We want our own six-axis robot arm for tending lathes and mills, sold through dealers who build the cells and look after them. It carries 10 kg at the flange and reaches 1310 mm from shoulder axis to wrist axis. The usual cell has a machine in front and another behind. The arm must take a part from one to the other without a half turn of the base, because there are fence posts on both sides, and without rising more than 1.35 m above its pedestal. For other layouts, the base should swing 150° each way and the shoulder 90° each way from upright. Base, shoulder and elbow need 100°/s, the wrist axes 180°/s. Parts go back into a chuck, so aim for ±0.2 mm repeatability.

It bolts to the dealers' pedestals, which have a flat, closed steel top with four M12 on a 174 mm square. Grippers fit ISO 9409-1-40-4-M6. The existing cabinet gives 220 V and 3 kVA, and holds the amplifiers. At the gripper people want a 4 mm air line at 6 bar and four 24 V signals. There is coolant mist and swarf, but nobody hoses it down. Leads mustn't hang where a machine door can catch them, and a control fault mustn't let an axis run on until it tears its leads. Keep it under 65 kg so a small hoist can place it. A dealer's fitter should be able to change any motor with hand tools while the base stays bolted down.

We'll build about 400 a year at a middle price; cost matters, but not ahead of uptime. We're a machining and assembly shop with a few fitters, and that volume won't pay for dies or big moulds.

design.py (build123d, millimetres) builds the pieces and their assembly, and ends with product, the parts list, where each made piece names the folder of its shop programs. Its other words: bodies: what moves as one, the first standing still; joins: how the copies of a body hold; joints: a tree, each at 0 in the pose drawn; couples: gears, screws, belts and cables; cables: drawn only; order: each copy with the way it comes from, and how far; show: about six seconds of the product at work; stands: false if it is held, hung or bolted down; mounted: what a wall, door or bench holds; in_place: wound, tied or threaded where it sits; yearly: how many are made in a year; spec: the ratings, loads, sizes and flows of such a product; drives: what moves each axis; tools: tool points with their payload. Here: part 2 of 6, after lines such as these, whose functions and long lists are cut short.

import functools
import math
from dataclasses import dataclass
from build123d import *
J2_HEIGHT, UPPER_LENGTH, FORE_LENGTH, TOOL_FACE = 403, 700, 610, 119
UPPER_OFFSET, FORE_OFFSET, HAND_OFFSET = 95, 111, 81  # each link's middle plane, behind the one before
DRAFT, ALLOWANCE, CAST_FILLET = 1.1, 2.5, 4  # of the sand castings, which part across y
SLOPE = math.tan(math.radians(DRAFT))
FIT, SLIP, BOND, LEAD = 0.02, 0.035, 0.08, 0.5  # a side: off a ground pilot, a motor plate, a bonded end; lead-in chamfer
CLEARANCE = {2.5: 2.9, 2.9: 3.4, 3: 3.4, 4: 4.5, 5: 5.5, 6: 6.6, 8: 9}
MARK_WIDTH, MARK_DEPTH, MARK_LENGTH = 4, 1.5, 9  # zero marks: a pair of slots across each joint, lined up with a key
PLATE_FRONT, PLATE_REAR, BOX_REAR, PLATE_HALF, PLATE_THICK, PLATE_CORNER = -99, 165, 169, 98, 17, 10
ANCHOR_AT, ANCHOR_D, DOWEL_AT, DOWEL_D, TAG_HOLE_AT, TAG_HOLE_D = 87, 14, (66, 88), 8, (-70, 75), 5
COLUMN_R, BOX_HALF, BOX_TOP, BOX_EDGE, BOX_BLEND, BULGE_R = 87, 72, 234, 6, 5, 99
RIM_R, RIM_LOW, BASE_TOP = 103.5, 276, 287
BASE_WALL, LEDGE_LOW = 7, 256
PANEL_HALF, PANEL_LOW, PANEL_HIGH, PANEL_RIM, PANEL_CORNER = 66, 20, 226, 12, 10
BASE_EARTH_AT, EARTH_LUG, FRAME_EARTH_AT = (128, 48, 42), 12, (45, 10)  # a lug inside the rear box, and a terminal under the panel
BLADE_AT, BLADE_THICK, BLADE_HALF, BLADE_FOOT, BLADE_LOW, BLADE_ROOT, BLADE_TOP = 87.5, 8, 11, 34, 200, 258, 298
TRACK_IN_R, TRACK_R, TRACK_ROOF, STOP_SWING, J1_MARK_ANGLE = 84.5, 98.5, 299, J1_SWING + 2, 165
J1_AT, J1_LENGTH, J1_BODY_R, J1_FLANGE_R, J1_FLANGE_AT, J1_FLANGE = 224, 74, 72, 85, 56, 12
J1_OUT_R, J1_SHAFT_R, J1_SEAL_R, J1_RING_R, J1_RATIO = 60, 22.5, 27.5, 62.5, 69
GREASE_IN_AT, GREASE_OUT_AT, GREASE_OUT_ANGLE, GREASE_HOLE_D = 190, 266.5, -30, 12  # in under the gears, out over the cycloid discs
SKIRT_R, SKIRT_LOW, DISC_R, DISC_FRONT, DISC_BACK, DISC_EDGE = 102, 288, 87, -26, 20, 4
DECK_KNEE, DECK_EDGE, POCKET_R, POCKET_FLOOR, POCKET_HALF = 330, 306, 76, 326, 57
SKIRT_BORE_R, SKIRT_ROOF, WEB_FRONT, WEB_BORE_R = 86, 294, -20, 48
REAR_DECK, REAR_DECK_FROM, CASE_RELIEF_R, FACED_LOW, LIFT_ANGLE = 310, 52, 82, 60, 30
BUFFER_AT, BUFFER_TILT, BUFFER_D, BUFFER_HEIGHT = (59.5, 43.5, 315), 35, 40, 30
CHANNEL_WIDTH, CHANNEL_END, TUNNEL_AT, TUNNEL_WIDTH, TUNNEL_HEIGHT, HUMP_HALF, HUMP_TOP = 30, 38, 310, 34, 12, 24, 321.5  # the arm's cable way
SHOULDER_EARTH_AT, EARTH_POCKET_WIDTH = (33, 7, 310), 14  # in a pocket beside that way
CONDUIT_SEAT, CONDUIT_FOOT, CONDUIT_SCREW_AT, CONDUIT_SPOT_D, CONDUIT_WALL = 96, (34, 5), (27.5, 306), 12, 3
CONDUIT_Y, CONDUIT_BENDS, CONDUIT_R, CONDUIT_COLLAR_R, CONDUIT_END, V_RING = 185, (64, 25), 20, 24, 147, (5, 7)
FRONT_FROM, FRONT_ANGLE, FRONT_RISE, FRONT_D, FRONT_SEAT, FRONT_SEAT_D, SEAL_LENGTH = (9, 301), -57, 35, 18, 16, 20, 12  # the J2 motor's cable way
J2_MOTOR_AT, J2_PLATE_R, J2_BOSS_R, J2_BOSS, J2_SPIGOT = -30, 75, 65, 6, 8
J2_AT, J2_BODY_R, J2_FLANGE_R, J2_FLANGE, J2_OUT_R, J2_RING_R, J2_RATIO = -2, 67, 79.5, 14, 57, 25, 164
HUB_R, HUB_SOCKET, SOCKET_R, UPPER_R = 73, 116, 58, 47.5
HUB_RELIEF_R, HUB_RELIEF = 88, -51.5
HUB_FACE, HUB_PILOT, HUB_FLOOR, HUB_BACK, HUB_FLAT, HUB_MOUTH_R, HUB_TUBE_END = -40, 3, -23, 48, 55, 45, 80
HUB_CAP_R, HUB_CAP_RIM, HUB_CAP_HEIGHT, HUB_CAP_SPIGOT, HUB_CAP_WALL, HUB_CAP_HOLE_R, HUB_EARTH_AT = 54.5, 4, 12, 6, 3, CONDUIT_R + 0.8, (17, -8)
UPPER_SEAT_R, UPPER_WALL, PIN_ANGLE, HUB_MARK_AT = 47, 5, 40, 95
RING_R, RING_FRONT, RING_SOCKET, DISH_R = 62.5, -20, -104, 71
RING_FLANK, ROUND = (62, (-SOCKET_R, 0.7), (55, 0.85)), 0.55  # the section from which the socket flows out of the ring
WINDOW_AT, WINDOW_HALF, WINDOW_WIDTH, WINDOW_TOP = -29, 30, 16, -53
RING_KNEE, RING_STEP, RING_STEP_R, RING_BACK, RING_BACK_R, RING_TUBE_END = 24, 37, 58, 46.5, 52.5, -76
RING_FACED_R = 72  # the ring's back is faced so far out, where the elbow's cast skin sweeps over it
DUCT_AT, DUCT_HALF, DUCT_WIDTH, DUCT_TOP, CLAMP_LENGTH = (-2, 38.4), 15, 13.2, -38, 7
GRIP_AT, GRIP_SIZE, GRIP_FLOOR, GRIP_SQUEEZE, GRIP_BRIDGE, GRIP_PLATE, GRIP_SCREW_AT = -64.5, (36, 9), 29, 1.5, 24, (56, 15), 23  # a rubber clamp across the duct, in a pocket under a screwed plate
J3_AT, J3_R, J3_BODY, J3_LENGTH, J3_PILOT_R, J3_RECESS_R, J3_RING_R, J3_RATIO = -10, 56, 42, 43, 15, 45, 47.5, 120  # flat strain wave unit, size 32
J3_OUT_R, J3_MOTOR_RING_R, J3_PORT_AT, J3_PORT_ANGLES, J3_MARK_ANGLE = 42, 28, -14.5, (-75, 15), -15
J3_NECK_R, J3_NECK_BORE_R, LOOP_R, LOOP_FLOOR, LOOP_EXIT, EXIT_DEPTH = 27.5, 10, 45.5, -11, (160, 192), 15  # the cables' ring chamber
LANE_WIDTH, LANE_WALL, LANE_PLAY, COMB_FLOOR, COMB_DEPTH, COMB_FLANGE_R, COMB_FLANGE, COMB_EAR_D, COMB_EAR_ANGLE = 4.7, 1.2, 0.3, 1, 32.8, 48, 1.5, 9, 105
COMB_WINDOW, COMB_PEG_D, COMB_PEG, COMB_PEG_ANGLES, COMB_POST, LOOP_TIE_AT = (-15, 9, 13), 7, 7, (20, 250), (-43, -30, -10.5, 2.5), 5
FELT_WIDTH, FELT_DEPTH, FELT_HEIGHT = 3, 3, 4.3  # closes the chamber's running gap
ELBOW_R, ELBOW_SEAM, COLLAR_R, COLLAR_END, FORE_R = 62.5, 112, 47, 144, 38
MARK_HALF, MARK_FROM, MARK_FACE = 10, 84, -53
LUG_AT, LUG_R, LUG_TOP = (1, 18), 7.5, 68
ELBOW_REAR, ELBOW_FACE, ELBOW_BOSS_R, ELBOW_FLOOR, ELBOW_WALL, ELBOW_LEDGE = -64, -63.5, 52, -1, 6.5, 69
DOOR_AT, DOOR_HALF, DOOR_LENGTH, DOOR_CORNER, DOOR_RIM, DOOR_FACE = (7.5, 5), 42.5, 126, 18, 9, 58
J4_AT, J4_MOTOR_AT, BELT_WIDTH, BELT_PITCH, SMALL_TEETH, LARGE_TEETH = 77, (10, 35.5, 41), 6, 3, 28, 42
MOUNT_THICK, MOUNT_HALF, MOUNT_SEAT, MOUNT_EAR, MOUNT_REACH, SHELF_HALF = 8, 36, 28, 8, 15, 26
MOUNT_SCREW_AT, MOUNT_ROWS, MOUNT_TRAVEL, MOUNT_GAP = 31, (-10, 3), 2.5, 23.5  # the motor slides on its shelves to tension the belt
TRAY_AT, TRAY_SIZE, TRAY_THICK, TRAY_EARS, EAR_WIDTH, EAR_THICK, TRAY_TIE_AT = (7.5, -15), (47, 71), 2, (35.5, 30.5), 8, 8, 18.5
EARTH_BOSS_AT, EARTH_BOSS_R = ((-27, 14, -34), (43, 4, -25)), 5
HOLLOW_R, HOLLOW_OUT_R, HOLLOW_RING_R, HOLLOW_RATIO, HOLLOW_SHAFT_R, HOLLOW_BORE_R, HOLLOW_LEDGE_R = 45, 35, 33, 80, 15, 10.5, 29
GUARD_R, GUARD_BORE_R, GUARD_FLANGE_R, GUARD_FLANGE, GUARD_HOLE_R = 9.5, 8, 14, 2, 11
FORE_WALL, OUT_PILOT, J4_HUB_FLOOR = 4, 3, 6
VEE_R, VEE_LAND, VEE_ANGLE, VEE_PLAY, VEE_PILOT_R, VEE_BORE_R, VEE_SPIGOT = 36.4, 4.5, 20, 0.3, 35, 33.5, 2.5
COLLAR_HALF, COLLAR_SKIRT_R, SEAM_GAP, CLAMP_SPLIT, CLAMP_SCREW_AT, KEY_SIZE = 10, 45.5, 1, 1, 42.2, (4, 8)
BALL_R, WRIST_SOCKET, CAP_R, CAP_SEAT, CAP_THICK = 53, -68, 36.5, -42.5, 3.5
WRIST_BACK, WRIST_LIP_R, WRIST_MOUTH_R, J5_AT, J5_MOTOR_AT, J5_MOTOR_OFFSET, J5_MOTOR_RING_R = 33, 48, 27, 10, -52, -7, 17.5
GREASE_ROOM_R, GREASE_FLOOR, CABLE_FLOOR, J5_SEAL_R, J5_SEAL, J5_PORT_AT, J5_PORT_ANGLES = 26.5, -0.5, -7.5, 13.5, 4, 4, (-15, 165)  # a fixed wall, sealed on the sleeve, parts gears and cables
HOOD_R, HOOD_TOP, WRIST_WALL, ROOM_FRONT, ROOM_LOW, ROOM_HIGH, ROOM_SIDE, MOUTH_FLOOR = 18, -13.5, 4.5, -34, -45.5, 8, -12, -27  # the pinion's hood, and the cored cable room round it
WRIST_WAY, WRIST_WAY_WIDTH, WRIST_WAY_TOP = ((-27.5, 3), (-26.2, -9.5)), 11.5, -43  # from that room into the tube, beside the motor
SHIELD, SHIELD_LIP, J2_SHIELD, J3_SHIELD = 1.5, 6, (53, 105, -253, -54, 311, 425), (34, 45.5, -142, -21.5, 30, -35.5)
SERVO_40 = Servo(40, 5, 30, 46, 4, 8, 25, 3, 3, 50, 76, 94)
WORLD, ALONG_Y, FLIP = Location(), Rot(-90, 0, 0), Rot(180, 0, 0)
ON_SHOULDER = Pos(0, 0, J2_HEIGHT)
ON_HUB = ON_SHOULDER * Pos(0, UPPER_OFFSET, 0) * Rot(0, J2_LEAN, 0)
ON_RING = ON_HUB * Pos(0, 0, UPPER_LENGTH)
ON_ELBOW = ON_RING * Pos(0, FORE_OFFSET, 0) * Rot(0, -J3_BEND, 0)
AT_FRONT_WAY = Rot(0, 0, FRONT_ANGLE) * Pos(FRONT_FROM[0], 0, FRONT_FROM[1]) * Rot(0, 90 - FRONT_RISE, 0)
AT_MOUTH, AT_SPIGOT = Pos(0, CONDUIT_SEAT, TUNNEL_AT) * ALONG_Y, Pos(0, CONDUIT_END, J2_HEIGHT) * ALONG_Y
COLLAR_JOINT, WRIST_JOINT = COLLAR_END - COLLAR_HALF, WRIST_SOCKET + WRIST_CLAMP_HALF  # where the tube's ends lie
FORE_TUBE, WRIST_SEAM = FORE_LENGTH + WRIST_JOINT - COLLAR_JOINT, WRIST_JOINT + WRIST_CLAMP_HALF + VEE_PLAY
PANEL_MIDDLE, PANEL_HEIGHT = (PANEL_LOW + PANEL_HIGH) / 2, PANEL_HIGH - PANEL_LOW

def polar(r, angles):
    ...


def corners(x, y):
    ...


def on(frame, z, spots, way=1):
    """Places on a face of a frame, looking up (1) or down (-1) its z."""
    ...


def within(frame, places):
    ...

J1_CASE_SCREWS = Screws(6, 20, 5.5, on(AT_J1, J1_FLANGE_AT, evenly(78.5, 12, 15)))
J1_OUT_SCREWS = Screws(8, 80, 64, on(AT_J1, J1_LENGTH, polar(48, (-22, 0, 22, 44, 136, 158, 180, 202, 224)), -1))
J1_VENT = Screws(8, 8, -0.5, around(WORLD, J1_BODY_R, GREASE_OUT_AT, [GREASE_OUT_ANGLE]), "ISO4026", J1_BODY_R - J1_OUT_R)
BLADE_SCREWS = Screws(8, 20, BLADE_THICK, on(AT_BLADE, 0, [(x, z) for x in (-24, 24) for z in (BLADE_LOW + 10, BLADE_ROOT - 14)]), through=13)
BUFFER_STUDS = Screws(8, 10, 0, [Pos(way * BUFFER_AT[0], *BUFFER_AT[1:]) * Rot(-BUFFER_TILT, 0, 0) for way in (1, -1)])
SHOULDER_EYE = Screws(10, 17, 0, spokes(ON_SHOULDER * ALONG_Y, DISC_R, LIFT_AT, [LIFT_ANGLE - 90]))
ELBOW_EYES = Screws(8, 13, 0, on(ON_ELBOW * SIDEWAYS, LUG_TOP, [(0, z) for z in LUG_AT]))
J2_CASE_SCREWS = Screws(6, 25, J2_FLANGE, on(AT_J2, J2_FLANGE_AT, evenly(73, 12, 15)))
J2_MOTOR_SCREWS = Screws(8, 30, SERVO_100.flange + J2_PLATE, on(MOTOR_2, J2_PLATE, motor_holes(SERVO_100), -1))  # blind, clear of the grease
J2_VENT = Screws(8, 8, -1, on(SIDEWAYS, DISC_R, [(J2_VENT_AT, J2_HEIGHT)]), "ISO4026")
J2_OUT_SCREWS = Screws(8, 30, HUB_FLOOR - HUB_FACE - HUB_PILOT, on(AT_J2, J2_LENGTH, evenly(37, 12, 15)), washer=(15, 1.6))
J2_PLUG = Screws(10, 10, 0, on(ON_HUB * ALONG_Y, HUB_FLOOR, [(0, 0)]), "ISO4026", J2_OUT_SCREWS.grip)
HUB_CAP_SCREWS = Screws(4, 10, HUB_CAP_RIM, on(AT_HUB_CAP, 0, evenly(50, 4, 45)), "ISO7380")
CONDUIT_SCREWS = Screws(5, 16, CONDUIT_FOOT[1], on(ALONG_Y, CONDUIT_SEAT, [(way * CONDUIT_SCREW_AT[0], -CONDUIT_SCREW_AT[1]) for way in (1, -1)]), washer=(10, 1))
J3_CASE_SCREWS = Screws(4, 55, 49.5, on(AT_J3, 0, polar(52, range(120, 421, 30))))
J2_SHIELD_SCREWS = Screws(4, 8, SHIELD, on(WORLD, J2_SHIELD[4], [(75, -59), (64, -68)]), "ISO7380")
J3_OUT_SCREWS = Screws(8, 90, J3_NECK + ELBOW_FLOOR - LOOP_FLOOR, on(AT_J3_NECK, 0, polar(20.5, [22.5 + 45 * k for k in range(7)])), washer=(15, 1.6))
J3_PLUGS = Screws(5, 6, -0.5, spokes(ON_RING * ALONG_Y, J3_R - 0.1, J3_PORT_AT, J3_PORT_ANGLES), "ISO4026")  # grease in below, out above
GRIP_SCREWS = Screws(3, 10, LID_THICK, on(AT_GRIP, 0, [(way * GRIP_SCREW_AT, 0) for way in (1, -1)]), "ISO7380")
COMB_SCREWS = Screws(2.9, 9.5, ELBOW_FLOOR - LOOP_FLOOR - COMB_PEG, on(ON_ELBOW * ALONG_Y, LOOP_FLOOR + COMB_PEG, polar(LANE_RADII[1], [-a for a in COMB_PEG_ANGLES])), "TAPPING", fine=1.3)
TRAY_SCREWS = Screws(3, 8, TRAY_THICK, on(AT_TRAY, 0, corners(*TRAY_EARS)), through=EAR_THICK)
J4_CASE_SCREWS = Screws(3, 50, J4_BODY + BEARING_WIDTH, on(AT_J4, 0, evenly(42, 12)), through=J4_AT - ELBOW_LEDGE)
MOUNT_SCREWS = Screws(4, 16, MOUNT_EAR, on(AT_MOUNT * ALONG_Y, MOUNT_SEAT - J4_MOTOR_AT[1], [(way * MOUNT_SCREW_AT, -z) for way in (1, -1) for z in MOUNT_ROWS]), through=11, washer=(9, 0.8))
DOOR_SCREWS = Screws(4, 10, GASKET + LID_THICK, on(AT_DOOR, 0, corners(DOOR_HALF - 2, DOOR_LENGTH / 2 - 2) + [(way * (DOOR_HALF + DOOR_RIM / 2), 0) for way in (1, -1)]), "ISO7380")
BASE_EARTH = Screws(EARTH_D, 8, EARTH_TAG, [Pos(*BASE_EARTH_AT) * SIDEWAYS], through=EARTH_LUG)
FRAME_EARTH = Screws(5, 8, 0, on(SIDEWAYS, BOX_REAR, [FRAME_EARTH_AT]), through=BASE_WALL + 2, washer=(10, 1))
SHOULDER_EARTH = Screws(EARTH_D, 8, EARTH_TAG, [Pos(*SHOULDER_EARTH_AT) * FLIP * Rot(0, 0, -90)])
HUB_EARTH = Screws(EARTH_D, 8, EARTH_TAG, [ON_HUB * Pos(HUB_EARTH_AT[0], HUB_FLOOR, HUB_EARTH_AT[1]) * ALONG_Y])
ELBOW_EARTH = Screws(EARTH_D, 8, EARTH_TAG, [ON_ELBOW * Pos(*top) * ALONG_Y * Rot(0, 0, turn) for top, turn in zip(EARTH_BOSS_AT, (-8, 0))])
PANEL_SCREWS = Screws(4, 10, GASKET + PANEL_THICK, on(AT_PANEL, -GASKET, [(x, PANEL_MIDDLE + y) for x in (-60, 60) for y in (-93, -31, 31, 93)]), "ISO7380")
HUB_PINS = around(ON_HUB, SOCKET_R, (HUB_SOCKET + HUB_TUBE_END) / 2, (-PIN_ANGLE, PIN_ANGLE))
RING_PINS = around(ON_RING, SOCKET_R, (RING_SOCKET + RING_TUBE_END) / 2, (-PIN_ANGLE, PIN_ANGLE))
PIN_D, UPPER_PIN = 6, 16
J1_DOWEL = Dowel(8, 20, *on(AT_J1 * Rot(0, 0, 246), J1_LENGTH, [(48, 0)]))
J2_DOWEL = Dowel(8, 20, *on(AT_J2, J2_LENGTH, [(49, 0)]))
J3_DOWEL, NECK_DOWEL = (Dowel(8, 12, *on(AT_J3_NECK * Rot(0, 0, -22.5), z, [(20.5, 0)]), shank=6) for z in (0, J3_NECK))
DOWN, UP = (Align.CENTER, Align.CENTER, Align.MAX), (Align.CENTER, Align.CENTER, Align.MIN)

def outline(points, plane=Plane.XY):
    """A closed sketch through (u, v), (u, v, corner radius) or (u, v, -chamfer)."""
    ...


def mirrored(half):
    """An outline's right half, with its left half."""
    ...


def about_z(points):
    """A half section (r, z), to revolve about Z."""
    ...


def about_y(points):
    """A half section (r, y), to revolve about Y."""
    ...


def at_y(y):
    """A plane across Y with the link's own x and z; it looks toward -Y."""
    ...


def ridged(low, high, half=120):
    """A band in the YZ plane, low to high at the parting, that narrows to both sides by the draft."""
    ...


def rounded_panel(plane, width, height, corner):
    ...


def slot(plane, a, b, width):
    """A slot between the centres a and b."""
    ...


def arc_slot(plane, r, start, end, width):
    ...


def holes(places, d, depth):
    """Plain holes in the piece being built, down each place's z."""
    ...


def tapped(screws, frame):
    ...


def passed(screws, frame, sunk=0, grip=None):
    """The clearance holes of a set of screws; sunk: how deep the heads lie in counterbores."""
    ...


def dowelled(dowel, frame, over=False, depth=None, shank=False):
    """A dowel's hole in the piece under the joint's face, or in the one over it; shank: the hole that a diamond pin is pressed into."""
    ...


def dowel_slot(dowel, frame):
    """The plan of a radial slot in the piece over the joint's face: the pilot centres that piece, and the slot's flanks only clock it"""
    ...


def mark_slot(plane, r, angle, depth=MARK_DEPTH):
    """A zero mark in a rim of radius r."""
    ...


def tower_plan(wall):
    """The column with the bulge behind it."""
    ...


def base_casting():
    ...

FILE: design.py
@functools.cache
def base_core():
    inner, roof = BOX_HALF - BASE_WALL, BOX_TOP - BASE_WALL - 0.5
    with BuildPart() as part:
        with Locations((60, 0, -30)):
            Box(BOX_REAR - 9 - 60, 2 * inner, roof + 30, align=(Align.MIN, Align.CENTER, Align.MIN))
        fillet(part.edges().filter_by(lambda e: e.center().Z > 0 and e.center().X > 61), 4)
        extrude(Pos(0, 0, -30) * tower_plan(BASE_WALL), LEDGE_LOW - 6 + 30)
        revolve(about_z([(0, 200), (COLUMN_R - BASE_WALL - 1, 200), (COLUMN_R - BASE_WALL - 1, LEDGE_LOW - 6), (J1_BODY_R - ALLOWANCE, LEDGE_LOW, 5), (J1_BODY_R - ALLOWANCE, BASE_TOP + 35), (0, BASE_TOP + 35)]))
        fillet(part.edges().filter_by(lambda e: abs(e.center().Z - LEDGE_LOW + 6) < 0.1 and math.hypot(e.center().X, e.center().Y) > COLUMN_R - BASE_WALL - 0.5), CAST_FILLET)
        extrude(rounded_panel(Plane.YZ.offset(140).shift_origin((140, 0, PANEL_MIDDLE)), 2 * (PANEL_HALF - PANEL_RIM), PANEL_HEIGHT - 2 * PANEL_RIM, PANEL_CORNER), 60)
        x, y, z = BASE_EARTH_AT
        extrude(slot(Plane.YZ.offset(x + ALLOWANCE), (y, z), (BOX_HALF, z), EARTH_LUG), -EARTH_LUG - ALLOWANCE, mode=Mode.SUBTRACT)
    return part.part


def lug_seat(plane):
    """The cutter's way along the face of the earth lug."""
    x, y, _ = BASE_EARTH_AT
    return slot(plane, *((x + 10, y + way * EARTH_LUG / 2) for way in (1, -1)), 20)


def make_base():
    seat = J1_AT + J1_FLANGE_AT
    with BuildPart() as part:
        add(base_casting())
        add(base_core(), mode=Mode.SUBTRACT)
        split(bisect_by=Plane.XY)
        split(bisect_by=Plane.XY.offset(BASE_TOP), keep=Keep.BOTTOM)
        revolve(about_z([(0, LEDGE_LOW - 5), (J1_BODY_R, LEDGE_LOW - 5), (J1_BODY_R, seat - LEAD), (J1_BODY_R + LEAD, seat), (J1_FLANGE_R + 0.5, seat), (J1_FLANGE_R + 0.5, BASE_TOP), (0, BASE_TOP)]), mode=Mode.SUBTRACT)
        with Locations((0, BLADE_AT, BLADE_LOW - 8)):
            Box(2 * RIM_R, RIM_R, BASE_TOP, align=(Align.CENTER, Align.MIN, Align.MIN), mode=Mode.SUBTRACT)
        extrude(mark_slot(Plane.XY.offset(BASE_TOP), RIM_R, J1_MARK_ANGLE), -MARK_LENGTH, mode=Mode.SUBTRACT)
        holes([place * Pos(0, 0, RIM_R - J1_BODY_R) for place in J1_VENT.places], GREASE_HOLE_D, RIM_R - J1_BODY_R + 1)
        split(bisect_by=Plane.YZ.offset(BOX_REAR), keep=Keep.BOTTOM)
        holes(on(WORLD, 0, corners(ANCHOR_AT, ANCHOR_AT), -1), ANCHOR_D, PLATE_THICK + 1)
        holes(on(WORLD, 0, corners(*DOWEL_AT), -1), DOWEL_D, PLATE_THICK + 1)
        holes(on(WORLD, 0, corners(*TAG_HOLE_AT)[::3], -1), TAG_HOLE_D, PLATE_THICK + 1)
        extrude(lug_seat(Plane.XY), BASE_EARTH_AT[2] + EARTH_LUG, mode=Mode.SUBTRACT)
        for screws in (J1_CASE_SCREWS, BLADE_SCREWS, PANEL_SCREWS, BASE_EARTH, FRAME_EARTH):
            tapped(screws, WORLD)
    return part.part


@functools.cache
def shoulder_casting():
    low, top, back = SKIRT_LOW - ALLOWANCE - SKIRT_R * SLOPE, J2_HEIGHT + DISC_R + 2, DISC_BACK + ALLOWANCE
    with BuildPart() as part:
        with BuildSketch(Plane.XZ):
            add(outline(mirrored([(SKIRT_R + 4, low), (SKIRT_R + 4, 322), (DISC_R, 350, 50), (DISC_R, J2_HEIGHT)])))
            with Locations((0, J2_HEIGHT)):
                Circle(DISC_R)
        extrude(amount=SKIRT_R + 2, both=True, taper=DRAFT)
        extrude(outline([(-SKIRT_R - 1, low - 1), (-SKIRT_R - 1, DECK_EDGE), (DISC_FRONT, DECK_KNEE, 40), (DISC_FRONT, top), (back, top), (back, DECK_KNEE - 10, 30), (SKIRT_R + 1, REAR_DECK + 2), (SKIRT_R + 1, low - 1)], Plane.YZ), SKIRT_R + 6, both=True, mode=Mode.INTERSECT)
        # hump over the cable tunnel
        extrude(outline(mirrored([(HUMP_HALF, SKIRT_ROOF), (HUMP_HALF, HUMP_TOP, 9)]), at_y(DISC_BACK)), SKIRT_R, dir=(0, 1, 0), taper=DRAFT)
        revolve(about_z([(0, low - 2), (SKIRT_R, low - 2), (SKIRT_R, top + 1), (0, top + 1)]), mode=Mode.INTERSECT)
        fillet(part.edges().filter_by(lambda e: e.center().Y < DISC_FRONT + 0.01 and e.center().Z > DECK_EDGE - 1 and (e.geom_type != GeomType.LINE or abs(e.center().X) > 1)), DISC_EDGE)
        mouth, grow = -80, (80 + WEB_FRONT) * SLOPE
        with BuildSketch(at_y(mouth)) as pocket:
            with BuildLine():
                foot = (POCKET_HALF + grow, POCKET_FLOOR - grow - J2_HEIGHT)
                tangent = math.degrees(math.atan2(foot[1], foot[0]) + math.acos((POCKET_R + grow) / math.hypot(*foot)))
                right, left = ((x, J2_HEIGHT + z) for x, z in polar(POCKET_R + grow, (tangent, 180 - tangent)))
                ThreePointArc(right, (0, J2_HEIGHT + POCKET_R + grow), left)
                FilletPolyline(left, (-POCKET_HALF - grow, POCKET_FLOOR - grow), (POCKET_HALF + grow, POCKET_FLOOR - grow), right, radius=12)
            make_face()
        with BuildPart(mode=Mode.SUBTRACT) as recess:
            extrude(pocket.sketch, WEB_FRONT - ALLOWANCE - mouth, dir=(0, 1, 0), taper=DRAFT)
            fillet(recess.faces().sort_by(Axis.Y)[-1].edges(), 2.5)
    return part.part


@functools.cache
def shoulder_core():
    web = J2_AT - 0.5 + ALLOWANCE
    with BuildPart() as part:
        revolve(ON_SHOULDER * about_y([(0, -50), (WEB_BORE_R - 4, -50), (WEB_BORE_R - ALLOWANCE, WEB_FRONT - 4), (WEB_BORE_R - ALLOWANCE, web, 3), (J2_BODY_R - ALLOWANCE, web, 4), (J2_BODY_R - ALLOWANCE, DISC_BACK + 3), (J2_BODY_R - 4, 50), (0, 50)]), Axis((0, 0, J2_HEIGHT), (0, 1, 0)))
    return part.part


def stop_track():
    """The room that the stop blade sweeps; its two ends are the faces of the dog that is left standing."""
    with BuildSketch(Plane.XY.offset(SKIRT_LOW)) as sketch:
        Circle(TRACK_R)
        Circle(TRACK_IN_R, mode=Mode.SUBTRACT)
        edges = [[tuple(Vector(r, -way * BLADE_HALF).rotate(Axis.Z, 90 - way * STOP_SWING))[:2] for r in (TRACK_IN_R - 10, TRACK_R + 10)] for way in (1, -1)]
        add(outline(edges[0] + edges[1][::-1]), mode=Mode.SUBTRACT)
        fillet(sketch.vertices().filter_by(lambda v: v.Y < -1), 3.5)
    return sketch.sketch


def channel_plan(plane):
    return slot(plane, (0, 0), (0, CHANNEL_END), CHANNEL_WIDTH)


def tunnel_plan(plane, grow=0):
    half = (TUNNEL_WIDTH - TUNNEL_HEIGHT) / 2
    return slot(plane, (-half, 0), (half, 0), TUNNEL_HEIGHT + 2 * grow)


def earth_pocket(plane):
    x, y, _ = SHOULDER_EARTH_AT
    return slot(plane, (0, y), (x, y), EARTH_POCKET_WIDTH)


CONDUIT_LEDGE = TUNNEL_AT - TUNNEL_HEIGHT / 2 - CONDUIT_WALL - 0.8


def make_shoulder():
    j2, out, underside = Axis((0, 0, J2_HEIGHT), (0, 1, 0)), J1_AT + J1_LENGTH, Plane.XY.offset(SKIRT_LOW)
    with BuildPart() as part:
        add(shoulder_casting())
        add(shoulder_core(), mode=Mode.SUBTRACT)
        split(bisect_by=underside)
        revolve(about_z([(0, SKIRT_LOW), (SKIRT_BORE_R, SKIRT_LOW), (SKIRT_BORE_R, SKIRT_ROOF), (J1_OUT_R + LEAD, SKIRT_ROOF), (J1_OUT_R, SKIRT_ROOF + LEAD), (J1_OUT_R, out), (0, out)]), mode=Mode.SUBTRACT)
        extrude(stop_track(), TRACK_ROOF - SKIRT_LOW, mode=Mode.SUBTRACT)
        revolve(ON_SHOULDER * about_y([(0, -30), (J2_PLATE_R + 0.5, -30), (J2_PLATE_R + 0.5, WEB_FRONT), (WEB_BORE_R + 1, WEB_FRONT), (WEB_BORE_R, WEB_FRONT + 1), (WEB_BORE_R, J2_AT - 0.5), (J2_BODY_R, J2_AT - 0.5), (J2_BODY_R, DISC_BACK - 1),
                                       (J2_BODY_R + 1, DISC_BACK), (CASE_RELIEF_R, DISC_BACK), (CASE_RELIEF_R, SKIRT_R), (0, SKIRT_R)]), j2, mode=Mode.SUBTRACT)
        with Locations((0, DISC_BACK, J2_HEIGHT - FACED_LOW)):
            Box(2 * SKIRT_R, 30, 2 * SKIRT_R, align=(Align.CENTER, Align.MIN, Align.MIN), mode=Mode.SUBTRACT)
        for way in (1, -1):
            extrude(outline([(way * HUMP_HALF, REAR_DECK, 10), (way * SKIRT_R, REAR_DECK), (way * SKIRT_R, DECK_KNEE), (way * HUMP_HALF, DECK_KNEE)], at_y(REAR_DECK_FROM)), -SKIRT_R, mode=Mode.SUBTRACT)
        holes([place * Pos(0, 0, BUFFER_HEIGHT) for place in BUFFER_STUDS.places], BUFFER_D + 1, BUFFER_HEIGHT)
        # seat of the J2 lead cover, in the front deck
        near, front, foot = J2_SHIELD[0] - 3, J2_SHIELD[3] + 1, J2_SHIELD[4]
        extrude(outline([(near, front, 4), (SKIRT_R + 4, front), (SKIRT_R + 4, -SKIRT_R - 4), (near, -SKIRT_R - 4)], Plane.XY.offset(foot)), DECK_KNEE - foot, mode=Mode.SUBTRACT)
        # cable ways from the J1 bore: the tunnel to the rear, and a slanting hole to the J2 motor
        extrude(channel_plan(underside), TUNNEL_AT + TUNNEL_HEIGHT / 2 - SKIRT_LOW, mode=Mode.SUBTRACT)
        extrude(tunnel_plan(Plane(Pos(0, CHANNEL_END + 5, TUNNEL_AT) * ALONG_Y)), SKIRT_R, mode=Mode.SUBTRACT)
        extrude(earth_pocket(underside), SHOULDER_EARTH_AT[2] - SKIRT_LOW, mode=Mode.SUBTRACT)
        with Locations((0, CONDUIT_SEAT, CONDUIT_LEDGE)):
            Box(SKIRT_R, SKIRT_R, DECK_KNEE - CONDUIT_LEDGE, align=(Align.CENTER, Align.MIN, Align.MIN), mode=Mode.SUBTRACT)
        revolve(AT_FRONT_WAY * about_z([(0, -4), (FRONT_D / 2, -4), (FRONT_D / 2, FRONT_SEAT - 0.6), (FRONT_SEAT_D / 2, FRONT_SEAT), (FRONT_SEAT_D / 2, SKIRT_R), (0, SKIRT_R)]), Axis(AT_FRONT_WAY), mode=Mode.SUBTRACT)
        extrude(mark_slot(underside, SKIRT_R, J1_MARK_ANGLE), MARK_LENGTH, mode=Mode.SUBTRACT)
        extrude(mark_slot(at_y(DISC_BACK).shift_origin((0, DISC_BACK, J2_HEIGHT)), DISC_R, 90), MARK_LENGTH, mode=Mode.SUBTRACT)
        holes(J2_VENT.places, J2_VENT.d - J2_VENT.pitch, DISC_R - WEB_BORE_R + 1)
        extrude(dowel_slot(J1_DOWEL, WORLD), J1_DOWEL.slot_depth, mode=Mode.SUBTRACT)
        for screws in (J1_OUT_SCREWS, J2_CASE_SCREWS, J2_MOTOR_SCREWS, J2_VENT, BUFFER_STUDS, SHOULDER_EYE, CONDUIT_SCREWS, SHOULDER_EARTH, J2_SHIELD_SCREWS):
            tapped(screws, WORLD)
    return part.part


V_RING_AT = UPPER_OFFSET + HUB_BACK + HUB_CAP_HEIGHT
CONDUIT_COLLAR = V_RING_AT + V_RING[1]


def conduit_way(end):
    """From the tunnel's mouth round two bends onto the J2 axis."""
    low, high = CONDUIT_BENDS
    with BuildLine(Plane.YZ) as way:
        Line((CONDUIT_SEAT, TUNNEL_AT), (CONDUIT_Y - low, TUNNEL_AT))
        RadiusArc((CONDUIT_Y - low, TUNNEL_AT), (CONDUIT_Y, TUNNEL_AT + low), -low)
        Line((CONDUIT_Y, TUNNEL_AT + low), (CONDUIT_Y, J2_HEIGHT - high))
        RadiusArc((CONDUIT_Y, J2_HEIGHT - high), (CONDUIT_Y - high, J2_HEIGHT), -high)
        Line((CONDUIT_Y - high, J2_HEIGHT), (end, J2_HEIGHT))
    return way.wire()


@functools.cache
def conduit_casting():
    """This casting parts across x."""
    (half, thick), wide, high, stock = CONDUIT_FOOT, TUNNEL_WIDTH / 2 + CONDUIT_WALL, TUNNEL_HEIGHT / 2 + CONDUIT_WALL, ALLOWANCE + 0.5
    front, back, low, edge = CONDUIT_SEAT - stock, CONDUIT_SEAT + thick + ALLOWANCE, TUNNEL_AT - high - 0.3, high - wide * SLOPE / 2
    with BuildPart(mode=Mode.PRIVATE) as foot:
        extrude(outline([(front, low), (back, low), (back, HUMP_TOP), (front, HUMP_TOP)], Plane.YZ), half + 1, both=True, taper=DRAFT)
        extrude(outline(mirrored([(half, low - 1), (half, REAR_DECK + 3, 4), (HUMP_HALF - 4, HUMP_TOP + 1)]), at_y(front)), front - back, mode=Mode.INTERSECT)
    with BuildPart() as part:
        revolve(ON_SHOULDER * about_y([(0, CONDUIT_END - stock), (CONDUIT_COLLAR_R, CONDUIT_END - stock), (CONDUIT_COLLAR_R, CONDUIT_COLLAR + CONDUIT_WALL, 1.5), (0, CONDUIT_COLLAR + 3 * CONDUIT_WALL)]), Axis(AT_SPIGOT))
        extrude(outline([(CONDUIT_END - stock + 0.1, REAR_DECK), (CONDUIT_Y, REAR_DECK), (CONDUIT_Y, 2 * J2_HEIGHT), (CONDUIT_END - stock + 0.1, 2 * J2_HEIGHT)], Plane.YZ), half, both=True, taper=DRAFT, mode=Mode.INTERSECT)
        sweep(outline(mirrored([(0, -edge - wide * SLOPE), (wide, -edge, high - 1), (wide, edge, high - 1), (0, edge + wide * SLOPE)]), Plane(AT_MOUTH)), conduit_way(CONDUIT_END + 5))
        add(foot.part)
    return part.part


@functools.cache
def conduit_core():
    with BuildPart() as part:
        sweep(tunnel_plan(Plane(AT_MOUTH), -LEAD), conduit_way(CONDUIT_END + SEAL_LENGTH))
        extrude(tunnel_plan(Plane(AT_MOUTH), -LEAD), -2 * ALLOWANCE)
        extrude(tunnel_plan(Plane(AT_SPIGOT * Pos(0, 0, SEAL_LENGTH)), -1.6), -SEAL_LENGTH - 2 * ALLOWANCE)
    return part.part


def make_conduit():
    """The spigot holds an insert, and carries a V-ring that runs on the hub cap."""
    beyond = CONDUIT_COLLAR_R + 1
    with BuildPart() as part:
        add(conduit_casting())
        add(conduit_core(), mode=Mode.SUBTRACT)
        split(bisect_by=at_y(CONDUIT_SEAT), keep=Keep.BOTTOM)
        revolve(ON_SHOULDER * about_y([(0, CONDUIT_END - 5), (beyond, CONDUIT_END - 5), (beyond, CONDUIT_COLLAR), (CONDUIT_R, CONDUIT_COLLAR), (CONDUIT_R, CONDUIT_END, -1), (0, CONDUIT_END)]), Axis(AT_SPIGOT), mode=Mode.SUBTRACT)
        extrude(tunnel_plan(Plane(AT_SPIGOT)), SEAL_LENGTH, mode=Mode.SUBTRACT)
        passed(CONDUIT_SCREWS, WORLD)
        holes([seat * FLIP for seat in CONDUIT_SCREWS.seats()], CONDUIT_SPOT_D, 2 * ALLOWANCE)
    return part.part


def cast_recess(r, y, way):
    """The section of a cast flat at y that is open toward way, out to r."""
    return about_y([(0, y), (r, y, 3), (r + 2, y + way * 40), (0, y + way * 40)])


@functools.cache
def hub_casting():
    with BuildPart() as part:
        with BuildSketch(Plane.XZ) as half:
            Circle(HUB_R)
            Rectangle(SOCKET_R, HUB_SOCKET + 6, align=Align.MIN)
            Rectangle(HUB_R + 1, 4 * HUB_SOCKET, align=(Align.MIN, Align.CENTER), mode=Mode.INTERSECT)
            fillet(half.vertices().sort_by_distance((SOCKET_R, 44))[0], 70)
        revolve()
        extrude(ridged(-2 * HUB_R, HUB_SOCKET + ALLOWANCE + 1), 100, both=True, mode=Mode.INTERSECT)
        split(bisect_by=at_y(HUB_FLAT), keep=Keep.TOP)  # the folded wrist passes here
        revolve(cast_recess(J2_BODY_R - 1, HUB_FACE - ALLOWANCE, -1), Axis.Y, mode=Mode.SUBTRACT)
        revolve(cast_recess(HUB_CAP_R - 1.5, HUB_BACK + ALLOWANCE, 1), Axis.Y, mode=Mode.SUBTRACT)
    return part.part


@functools.cache
def hub_core():
    floor, mouth, seat = HUB_FLOOR + ALLOWANCE, HUB_MOUTH_R - ALLOWANCE, UPPER_SEAT_R - ALLOWANCE
    with BuildPart() as part:
        revolve(about_y([(0, floor), (62, floor, 8), (67, 5, 40), (56, 33, 8), (mouth, 35, 4), (mouth, HUB_BACK + 3), (mouth - 1, 80), (0, 80)]), Axis.Y)
        revolve(about_z([(0, 30), (20, 30), (20, 50), (36, 66, 10), (36, HUB_TUBE_END + ALLOWANCE, 3), (seat, HUB_TUBE_END + ALLOWANCE, 3), (seat, HUB_SOCKET + 35), (0, HUB_SOCKET + 35)]))
    return part.part


def socket_section(r, floor, mouth):
    """The bore of a tube socket with its lead-in, and the facing of its end."""
    way = math.copysign(1, mouth - floor)
    return about_z([(0, floor), (r, floor), (r, mouth - way * LEAD), (r + LEAD, mouth), (r + 20, mouth), (r + 20, mouth + way * 10), (0, mouth + way * 10)])


def hub_mark():
    return slot(at_y(MARK_DEPTH - SOCKET_R), (0, HUB_RELIEF_R - MARK_WIDTH), (0, HUB_MARK_AT), MARK_WIDTH)


def make_hub():
    with BuildPart() as part:
        add(hub_casting())
        add(hub_core(), mode=Mode.SUBTRACT)
        revolve(about_y([(0, HUB_FACE + HUB_PILOT), (J2_OUT_R, HUB_FACE + HUB_PILOT), (J2_OUT_R, HUB_FACE + LEAD), (J2_OUT_R + LEAD, HUB_FACE), (J2_BODY_R + 2, HUB_FACE), (J2_BODY_R + 2, HUB_RELIEF), (HUB_RELIEF_R, HUB_RELIEF), (HUB_RELIEF_R, -80), (0, -80)]), Axis.Y, mode=Mode.SUBTRACT)
        revolve(about_y([(0, HUB_FLOOR), (HUB_MOUTH_R, HUB_FLOOR), (HUB_MOUTH_R, HUB_BACK - LEAD), (HUB_MOUTH_R + LEAD, HUB_BACK), (HUB_CAP_R + 1.5, HUB_BACK), (HUB_CAP_R + 1.5, 80), (0, 80)]), Axis.Y, mode=Mode.SUBTRACT)
        revolve(socket_section(UPPER_SEAT_R, HUB_TUBE_END, HUB_SOCKET), mode=Mode.SUBTRACT)
        passed(J2_OUT_SCREWS, ON_HUB)
        extrude(dowel_slot(J2_DOWEL, ON_HUB), J2_DOWEL.slot_depth, mode=Mode.SUBTRACT)
        extrude(hub_mark(), MARK_LENGTH, mode=Mode.SUBTRACT)
        for screws in (J2_PLUG, HUB_CAP_SCREWS, HUB_EARTH):
            tapped(screws, ON_HUB)
        holes(within(ON_HUB, HUB_PINS), PIN_D, UPPER_PIN)
    return part.part


def flowing(z, side, front, back):
    """A smooth section across Z, widest at the parting; front and back are each a y and a fullness, which is ROUND on a circle."""
    with BuildLine(Plane.XY.offset(z)) as rim:
        for x in (side, -side):
            for y, full in (front, back):
                Bezier((x, 0), (x, full * y), (full * x, y), (0, y))
    return Face(Wire(rim.edges()))


@functools.cache
def bracket_casting():
    back = RING_BACK + ALLOWANCE
    with BuildPart() as part:
        revolve(about_y([(0, -70), (RING_R - 70 * SLOPE, -70), (RING_R, 0), (RING_R - 0.5, RING_KNEE, 40), (RING_STEP_R, RING_STEP), (RING_BACK_R - 1.5, back + 2), (0, back + 2)]), Axis.Y)
        loft([flowing(RING_SOCKET - 6, SOCKET_R, (-SOCKET_R, ROUND), (SOCKET_R, ROUND)), flowing(-3, *RING_FLANK)], ruled=True)
        extrude(ridged(RING_SOCKET - ALLOWANCE - 1, 100), 100, both=True, mode=Mode.INTERSECT)
        revolve(about_y([(0, RING_FRONT), (DISH_R - 1, RING_FRONT, 14), (DISH_R + 1, -80), (0, -80)]), Axis.Y, mode=Mode.SUBTRACT)
        # the back falls away where the folded elbow passes
        revolve(about_y([(0, back), (SOCKET_R, back), (92, 55.5), (130, 55.5), (130, 80), (0, 80)]), Axis.Y, mode=Mode.SUBTRACT)
    return part.part


@functools.cache
def bracket_core():
    seat, step = UPPER_SEAT_R - ALLOWANCE, J3_AT + J3_BODY - ALLOWANCE
    with BuildPart() as pocket:
        revolve(about_z([(0, -RING_R), (39.5, -RING_R), (39.5, RING_TUBE_END - 6), (0, RING_TUBE_END - 6)]))
        split(bisect_by=at_y(RING_FRONT + 6), keep=Keep.BOTTOM)
        with Locations((0, GRIP_BRIDGE, RING_TUBE_END + 4)):  # the cable clamp's pocket lies in solid metal
            Box(2 * SOCKET_R, SOCKET_R, SOCKET_R, align=(Align.CENTER, Align.MIN, Align.MIN), mode=Mode.SUBTRACT)
        fillet(pocket.edges().group_by(Axis.Z)[-1], 4)
    with BuildPart() as part:
        revolve(about_y([(0, -45), (J3_R - 3.5, -45), (J3_R - ALLOWANCE, RING_FRONT - 1), (J3_R - ALLOWANCE, step, 4), (LOOP_R - ALLOWANCE, step, 3), (LOOP_R - ALLOWANCE, RING_BACK + 3), (LOOP_R - 3.5, 78), (0, 78)]), Axis.Y)
        revolve(about_z([(0, RING_TUBE_END - ALLOWANCE), (seat, RING_TUBE_END - ALLOWANCE, 3), (seat, RING_SOCKET - 35), (0, RING_SOCKET - 35)]))
        add(pocket.part)
    return part.part


def window_plan(plane, grow=0):
    return slot(plane, *((way * (WINDOW_HALF - WINDOW_WIDTH / 2), WINDOW_AT) for way in (-1, 1)), WINDOW_WIDTH + 2 * grow)


def duct_plan(plane, grow=0):
    return slot(plane, *((DUCT_AT[0] + way * (DUCT_HALF - DUCT_WIDTH / 2), DUCT_AT[1]) for way in (-1, 1)), DUCT_WIDTH + 2 * grow)


def grip_plan(y, size, corner, grow=0):
    return rounded_panel(at_y(y).shift_origin((DUCT_AT[0], y, GRIP_AT)), size[0] + 2 * grow, size[1] + 2 * grow, corner + grow)


def comb_ear(grow=0):
    """The ear that keeps the fixed comb from turning."""
    return slot(at_y(J3_AT + J3_BODY), *(polar(r, [COMB_EAR_ANGLE])[0] for r in (LOOP_R + 1, COMB_FLANGE_R + 2)), COMB_EAR_D + 2 * grow)

def screw_notches():
    """The seats of the J3 case screws, open to the rim."""
    spots = [(seat.position.X, seat.position.Z) for seat in J3_CASE_SCREWS.seats(ON_RING)]
    return [slot(at_y(J3_AT + J3_CASE_SCREWS.grip), (x, z), (1.1 * x, 1.1 * z), J3_CASE_SCREWS.bore) for x, z in spots]


def make_bracket():
    body, floor = J3_AT + J3_BODY, Plane.XY.offset(RING_TUBE_END)
    recess = body + COMB_FLANGE + LANE_PLAY
    with BuildPart() as part:
        add(bracket_casting())
        add(bracket_core(), mode=Mode.SUBTRACT)
        revolve(about_y([(0, RING_FRONT - 1), (J3_R + 1.5, RING_FRONT - 1), (J3_R, RING_FRONT + LEAD), (J3_R, body), (COMB_FLANGE_R + LANE_PLAY, body), (COMB_FLANGE_R + LANE_PLAY, recess), (LOOP_R, recess), (LOOP_R, RING_BACK), (RING_FACED_R, RING_BACK), (RING_FACED_R, 60), (0, 60)]), Axis.Y, mode=Mode.SUBTRACT)
        revolve(socket_section(UPPER_SEAT_R, RING_TUBE_END, RING_SOCKET), mode=Mode.SUBTRACT)
        # cable ways from the tube: the window to the J3 motor, and the duct to the ring chamber
        extrude(window_plan(floor), WINDOW_TOP - RING_TUBE_END, mode=Mode.SUBTRACT)
        extrude(duct_plan(floor), DUCT_TOP - RING_TUBE_END, mode=Mode.SUBTRACT)
        extrude(grip_plan(GRIP_FLOOR, GRIP_SIZE, 3), GRIP_FLOOR - SOCKET_R, mode=Mode.SUBTRACT)
        extrude(grip_plan(RING_BACK, GRIP_PLATE, 4, 0.5), RING_BACK - SOCKET_R, mode=Mode.SUBTRACT)
        extrude(comb_ear(0.5), body - recess, mode=Mode.SUBTRACT)
        tapped(GRIP_SCREWS, ON_RING)
        extrude(mark_slot(at_y(RING_BACK), ELBOW_BOSS_R, J3_MARK_ANGLE), MARK_LENGTH, mode=Mode.SUBTRACT)
        passed(J3_CASE_SCREWS, ON_RING, grip=J3_CASE_SCREWS.grip - J3_BODY)
        for notch in screw_notches():
            extrude(notch, -30, mode=Mode.SUBTRACT)
        holes(within(ON_RING, [place * Pos(0, 0, -1) * FLIP for place in J3_PLUGS.places]), CLEARANCE[J3_PLUGS.d], RING_R - J3_R + 4)
        holes([pin * Pos(0, 0, 4) for pin in within(ON_RING, RING_PINS)], PIN_D, UPPER_PIN + 4)
    return part.part


def at_door(y):
    return at_y(y).shift_origin((DOOR_AT[0], y, DOOR_AT[1]))


def door_plan(plane, rim):
    return rounded_panel(plane, 2 * (DOOR_HALF + rim), DOOR_LENGTH + 2 * rim, DOOR_CORNER + rim)


@functools.cache
def elbow_casting():
    face, door = ELBOW_FACE - ALLOWANCE, DOOR_FACE + ALLOWANCE
    with BuildPart() as part:
        revolve(about_z([(0, ELBOW_REAR - 2), (ELBOW_R, ELBOW_REAR + 2, 48), (ELBOW_R, 52, 100), (51, 95, 80), (COLLAR_R + 1, ELBOW_SEAM + 6), (0, ELBOW_SEAM + 6)]))
        revolve(about_y([(0, face), (ELBOW_BOSS_R, face), (ELBOW_BOSS_R + 1.5, -5), (0, -5)]), Axis.Y)
        fillet(part.edges().filter_by(GeomType.BSPLINE).filter_by(lambda e: e.center().Y < -20), CAST_FILLET)
        revolve(about_y([(0, face), (LOOP_R - ALLOWANCE, face), (LOOP_R - ALLOWANCE - 1.5, LOOP_FLOOR - ALLOWANCE, CAST_FILLET), (0, LOOP_FLOOR - ALLOWANCE)]), Axis.Y, mode=Mode.SUBTRACT)
        extrude(door_plan(at_door(0), DOOR_RIM + 1), door, dir=(0, 1, 0), taper=DRAFT)
        # zero mark pad
        extrude(outline([(x, z, 2) for x, z in ((-MARK_HALF - 1, MARK_FROM), (MARK_HALF + 1, MARK_FROM), (MARK_HALF + 1, ELBOW_SEAM + 10), (-MARK_HALF - 1, ELBOW_SEAM + 10))], at_y(-40)), -40 - MARK_FACE, taper=4)
        with Locations(*[Pos(ELBOW_R - 5, 0, z) * Rot(0, 90, 0) for z in LUG_AT]):
            Cylinder(LUG_R, LUG_TOP - ELBOW_R + 5, align=UP)
        extrude(ridged(-100, ELBOW_SEAM + ALLOWANCE + 1), 100, both=True, mode=Mode.INTERSECT)
    return part.part


@functools.cache
def elbow_core():
    r, seat, floor, (x, _, z) = ELBOW_R - ELBOW_WALL, HOLLOW_R - ALLOWANCE, ELBOW_FLOOR + ALLOWANCE, J4_MOTOR_AT
    with BuildPart() as chamber:  # the walls round the ring chamber
        revolve(about_y([(0, -70), (ELBOW_BOSS_R - 1.5, -70), (ELBOW_BOSS_R - 1.5, floor, CAST_FILLET), (0, floor)]), Axis.Y)
        with Locations((0, floor, 28)):
            Box(4 * r, 70, 100, align=(Align.CENTER, Align.MAX, Align.MAX))
        with Locations((8, -5, 31)):  # a trough leads the cables down to the J4 axis
            Box(36, 10, 27, align=(Align.CENTER, Align.MIN, Align.MIN), mode=Mode.SUBTRACT)
    with BuildPart() as part:
        revolve(about_z([(0, ELBOW_REAR + 6), (r, ELBOW_REAR + 7, 43), (r, 50, 40), (51, ELBOW_LEDGE, 6), (HOLLOW_LEDGE_R, ELBOW_LEDGE, 3), (HOLLOW_LEDGE_R, J4_AT + ALLOWANCE, 3), (seat, J4_AT + ALLOWANCE, 3), (seat, ELBOW_SEAM + 35), (0, ELBOW_SEAM + 35)]))
        add(chamber.part, mode=Mode.SUBTRACT)
        extrude(door_plan(at_door(11), 0), DOOR_FACE + 22, dir=(0, 1, 0))
        # two shelves for the motor mount, and a boss behind the lugs
        with Locations(*[(x + way * (SHELF_HALF + 25), MOUNT_SEAT - MOUNT_SCREWS.through, z - MOUNT_REACH) for way in (1, -1)]):
            Box(50, MOUNT_SCREWS.through + ALLOWANCE, MOUNT_REACH + MOUNT_THICK + 1, align=(Align.CENTER, Align.MIN, Align.MIN), mode=Mode.SUBTRACT)
        extrude(slot(Plane.YZ.offset(LOOP_R + 1), *((0, z) for z in LUG_AT), 2 * LUG_R + 1), ELBOW_R - LOOP_R, mode=Mode.SUBTRACT)
        # four ears for the connector tray, and two bosses for the earth leads
        for x, z in corners(*TRAY_EARS):
            extrude(slot(at_y(DOOR_FACE - EAR_THICK), *((TRAY_AT[0] + k * x, TRAY_AT[1] + z) for k in (1, 1.3)), EAR_WIDTH), -DOOR_FACE, mode=Mode.SUBTRACT)
        for x, top, z in EARTH_BOSS_AT:
            with Locations(Pos(x, floor - 1, z) * ALONG_Y):
                Cone(EARTH_BOSS_R + 0.8, EARTH_BOSS_R, top + ALLOWANCE - floor + 1, align=UP, mode=Mode.SUBTRACT)
    return part.part


def mount_room(y):
    x, _, z = J4_MOTOR_AT
    return rounded_panel(at_y(y).shift_origin((x, y, z + (MOUNT_THICK - MOUNT_REACH) / 2)), 2 * (MOUNT_HALF + MOUNT_TRAVEL) + 1, MOUNT_THICK + MOUNT_REACH + 12, 6)


def elbow_mark():
    return slot(at_y(MARK_FACE + 2), (0, ELBOW_SEAM - MARK_LENGTH + MARK_WIDTH / 2), (0, ELBOW_SEAM + 5), MARK_WIDTH)


def exit_plan():
    """The cables' way out of the ring chamber."""
    return arc_slot(at_y(LOOP_FLOOR), (J3_NECK_R + LOOP_R) / 2, *LOOP_EXIT, LOOP_R - J3_NECK_R - 0.4)


def make_elbow():
    felt, recess = ELBOW_FACE + FELT_DEPTH, LOOP_FLOOR + OUT_PILOT + 1
    with BuildPart() as part:
        add(elbow_casting())
        add(elbow_core(), mode=Mode.SUBTRACT)
        split(bisect_by=at_y(ELBOW_FACE), keep=Keep.BOTTOM)
        split(bisect_by=at_y(DOOR_FACE), keep=Keep.TOP)
        revolve(socket_section(HOLLOW_R, J4_AT, ELBOW_SEAM), mode=Mode.SUBTRACT)
        revolve(about_y([(0, ELBOW_FACE), (LOOP_R + FELT_WIDTH, ELBOW_FACE), (LOOP_R + FELT_WIDTH, felt), (LOOP_R, felt), (LOOP_R, LOOP_FLOOR),
                         (J3_PILOT_R + LEAD, LOOP_FLOOR), (J3_PILOT_R, LOOP_FLOOR + LEAD), (J3_PILOT_R, recess), (0, recess)]), Axis.Y, mode=Mode.SUBTRACT)
        extrude(exit_plan(), -EXIT_DEPTH, mode=Mode.SUBTRACT)
        holes([Pos(0, ELBOW_FLOOR + 5, 0) * ALONG_Y], 2 * J3_NECK_R + 2, 5)
        extrude(mount_room(MOUNT_SEAT), -DOOR_FACE, mode=Mode.SUBTRACT)
        extrude(elbow_mark(), 3, mode=Mode.SUBTRACT)
        extrude(mark_slot(at_y(ELBOW_FACE), ELBOW_BOSS_R, J3_MARK_ANGLE), -MARK_LENGTH, mode=Mode.SUBTRACT)
        passed(J3_OUT_SCREWS, ON_ELBOW, grip=ELBOW_FLOOR - LOOP_FLOOR)
        dowelled(NECK_DOWEL, ON_ELBOW, over=True)
        holes([place * FLIP for place in ELBOW_EARTH.faces(ON_ELBOW)], 2 * EARTH_BOSS_R + 2, ALLOWANCE + 1)
        holes(COMB_SCREWS.faces(ON_ELBOW), COMB_PEG_D + 0.5, COMB_PEG)
        passed(COMB_SCREWS, ON_ELBOW, sunk=ALLOWANCE + 1)
        for screws in (J4_CASE_SCREWS, MOUNT_SCREWS, DOOR_SCREWS, TRAY_SCREWS, ELBOW_EARTH, ELBOW_EYES):
            tapped(screws, ON_ELBOW)
    return part.part


def vee_flank(r):
    """How far from the joint a V-clamp's flank lies at a radius."""
    return VEE_LAND + (FORE_R - r) * math.tan(math.radians(VEE_ANGLE))


def vee_end(joint, way):
    """Corners of a section from a V-clamp's groove over its land to the joint's face; the piece lies toward way."""
    return [(VEE_R, joint + way * vee_flank(VEE_R)), (FORE_R, joint + way * VEE_LAND), (FORE_R, joint, -0.3)]


def vee_spigot(joint, way):
    """The corners that follow on the piece that centres the tube."""
    return [(VEE_PILOT_R - SLIP, joint), (VEE_PILOT_R - SLIP, joint - way * VEE_SPIGOT, -LEAD), (VEE_BORE_R, joint - way * VEE_SPIGOT, -0.3)]


def key_seat(joint, grow=0):
    """The plan of the key that lies across a V-clamp's joint, at the back."""
    width, length = KEY_SIZE
    return slot(at_y(VEE_R), *((0, joint + way * (length - width + grow) / 2) for way in (1, -1)), width)


WRIST_STUB = [(COLLAR_R + 1, WRIST_SEAM), (VEE_R, WRIST_SEAM), *vee_end(WRIST_JOINT, 1), *vee_spigot(WRIST_JOINT, 1), (VEE_BORE_R, J5_MOTOR_AT), (0, J5_MOTOR_AT)]
WRIST_END = WRIST_JOINT - VEE_SPIGOT


@functools.cache
def wrist_casting():
    with BuildPart() as part:
        with BuildSketch(Plane.XZ) as half:
            Circle(BALL_R)
            Rectangle(COLLAR_R, 6 - WRIST_END, align=(Align.MIN, Align.MAX))
            Rectangle(BALL_R + 1, 4 * BALL_R, align=(Align.MIN, Align.CENTER), mode=Mode.INTERSECT)
            fillet(half.vertices().sort_by_distance((COLLAR_R, -24))[0], 15)
        revolve()
        extrude(ridged(WRIST_END - ALLOWANCE - 1, 100), 100, both=True, mode=Mode.INTERSECT)
        revolve(about_y([(0, J5_AT), (WRIST_LIP_R + 0.5, J5_AT), (WRIST_LIP_R, WRIST_BACK, 1), (0, WRIST_BACK)]), Axis.Y)
        revolve(about_y([(0, -20), (CAP_R + 0.6, -20), (CAP_R, CAP_SEAT - 6), (0, CAP_SEAT - 6)]), Axis.Y)
        split(bisect_by=at_y(CAP_SEAT - 5.5), keep=Keep.BOTTOM)
        revolve(cast_recess(HOLLOW_R - ALLOWANCE + 0.3, WRIST_BACK - 1, 1), Axis.Y, mode=Mode.SUBTRACT)
    return part.part


@functools.cache
def wrist_core():
    mouth, room, seat, stub = (r - ALLOWANCE for r in (WRIST_MOUTH_R, GREASE_ROOM_R, HOLLOW_R, VEE_BORE_R))
    socket, ball = COLLAR_R - WRIST_WALL, BALL_R - WRIST_WALL
    with BuildPart() as cables:
        # the room beside the pinion's hood, where the hand's leads lie loose
        extrude(outline([(ROOM_FRONT, ROOM_HIGH, 6), (CABLE_FLOOR, ROOM_HIGH, 4), (CABLE_FLOOR, -35, 6), (6, ROOM_LOW, 1), (ROOM_FRONT, ROOM_LOW, 6)], Plane.YZ.offset(ROOM_SIDE)), -BALL_R)
        revolve(about_z([(0, ROOM_LOW), (socket, ROOM_LOW, 5), (socket, -24, 40), (ball, 0, 40), (ball - 3, ROOM_HIGH + 6), (0, ROOM_HIGH + 6)]), mode=Mode.INTERSECT)
        extrude(outline([(0, ROOM_LOW - 1), (-SERVO_40.side / 2 - 1, ROOM_LOW - 1), (-SERVO_40.side / 2 - 1, ROOM_LOW + 6, 3), (0, ROOM_LOW + 6)], Plane.XZ), BALL_R, both=True, mode=Mode.SUBTRACT)  # metal for the motor's screws
        revolve(about_y([(0, -72), (mouth - 1, -72), (mouth, CAP_SEAT - 6), (mouth, CABLE_FLOOR, CAST_FILLET), (0, CABLE_FLOOR)]), Axis.Y)
        revolve(Pos(0, J5_MOTOR_OFFSET, 0) * about_z([(0, HOOD_TOP), (HOOD_R, HOOD_TOP, CAST_FILLET), (HOOD_R, J5_MOTOR_AT), (0, J5_MOTOR_AT)]), Axis((0, J5_MOTOR_OFFSET, 0), (0, 0, 1)), mode=Mode.SUBTRACT)
    with BuildPart() as part:
        add(cables.part)
        revolve(about_y([(0, CABLE_FLOOR - 1), (GUARD_BORE_R, CABLE_FLOOR - 1), (GUARD_BORE_R, GREASE_FLOOR + ALLOWANCE, 2), (room, GREASE_FLOOR + ALLOWANCE, 3),
                         (room, J5_AT + ALLOWANCE, 3), (seat, J5_AT + ALLOWANCE, 3), (seat, WRIST_BACK + 3), (seat - 1, 62), (0, 62)]), Axis.Y)
        revolve(about_z([(0, J5_MOTOR_AT - ALLOWANCE), (stub, J5_MOTOR_AT - ALLOWANCE, 2), (stub, WRIST_END - 35), (0, WRIST_END - 35)]))
        extrude(wrist_way(J5_MOTOR_AT - 2 * ALLOWANCE, -1.5), WRIST_WAY_TOP - J5_MOTOR_AT + 2 * ALLOWANCE - 1.5)
    return part.part


def wrist_way(z, grow=0):
    return slot(Plane.XY.offset(z), *WRIST_WAY, WRIST_WAY_WIDTH + 2 * grow)
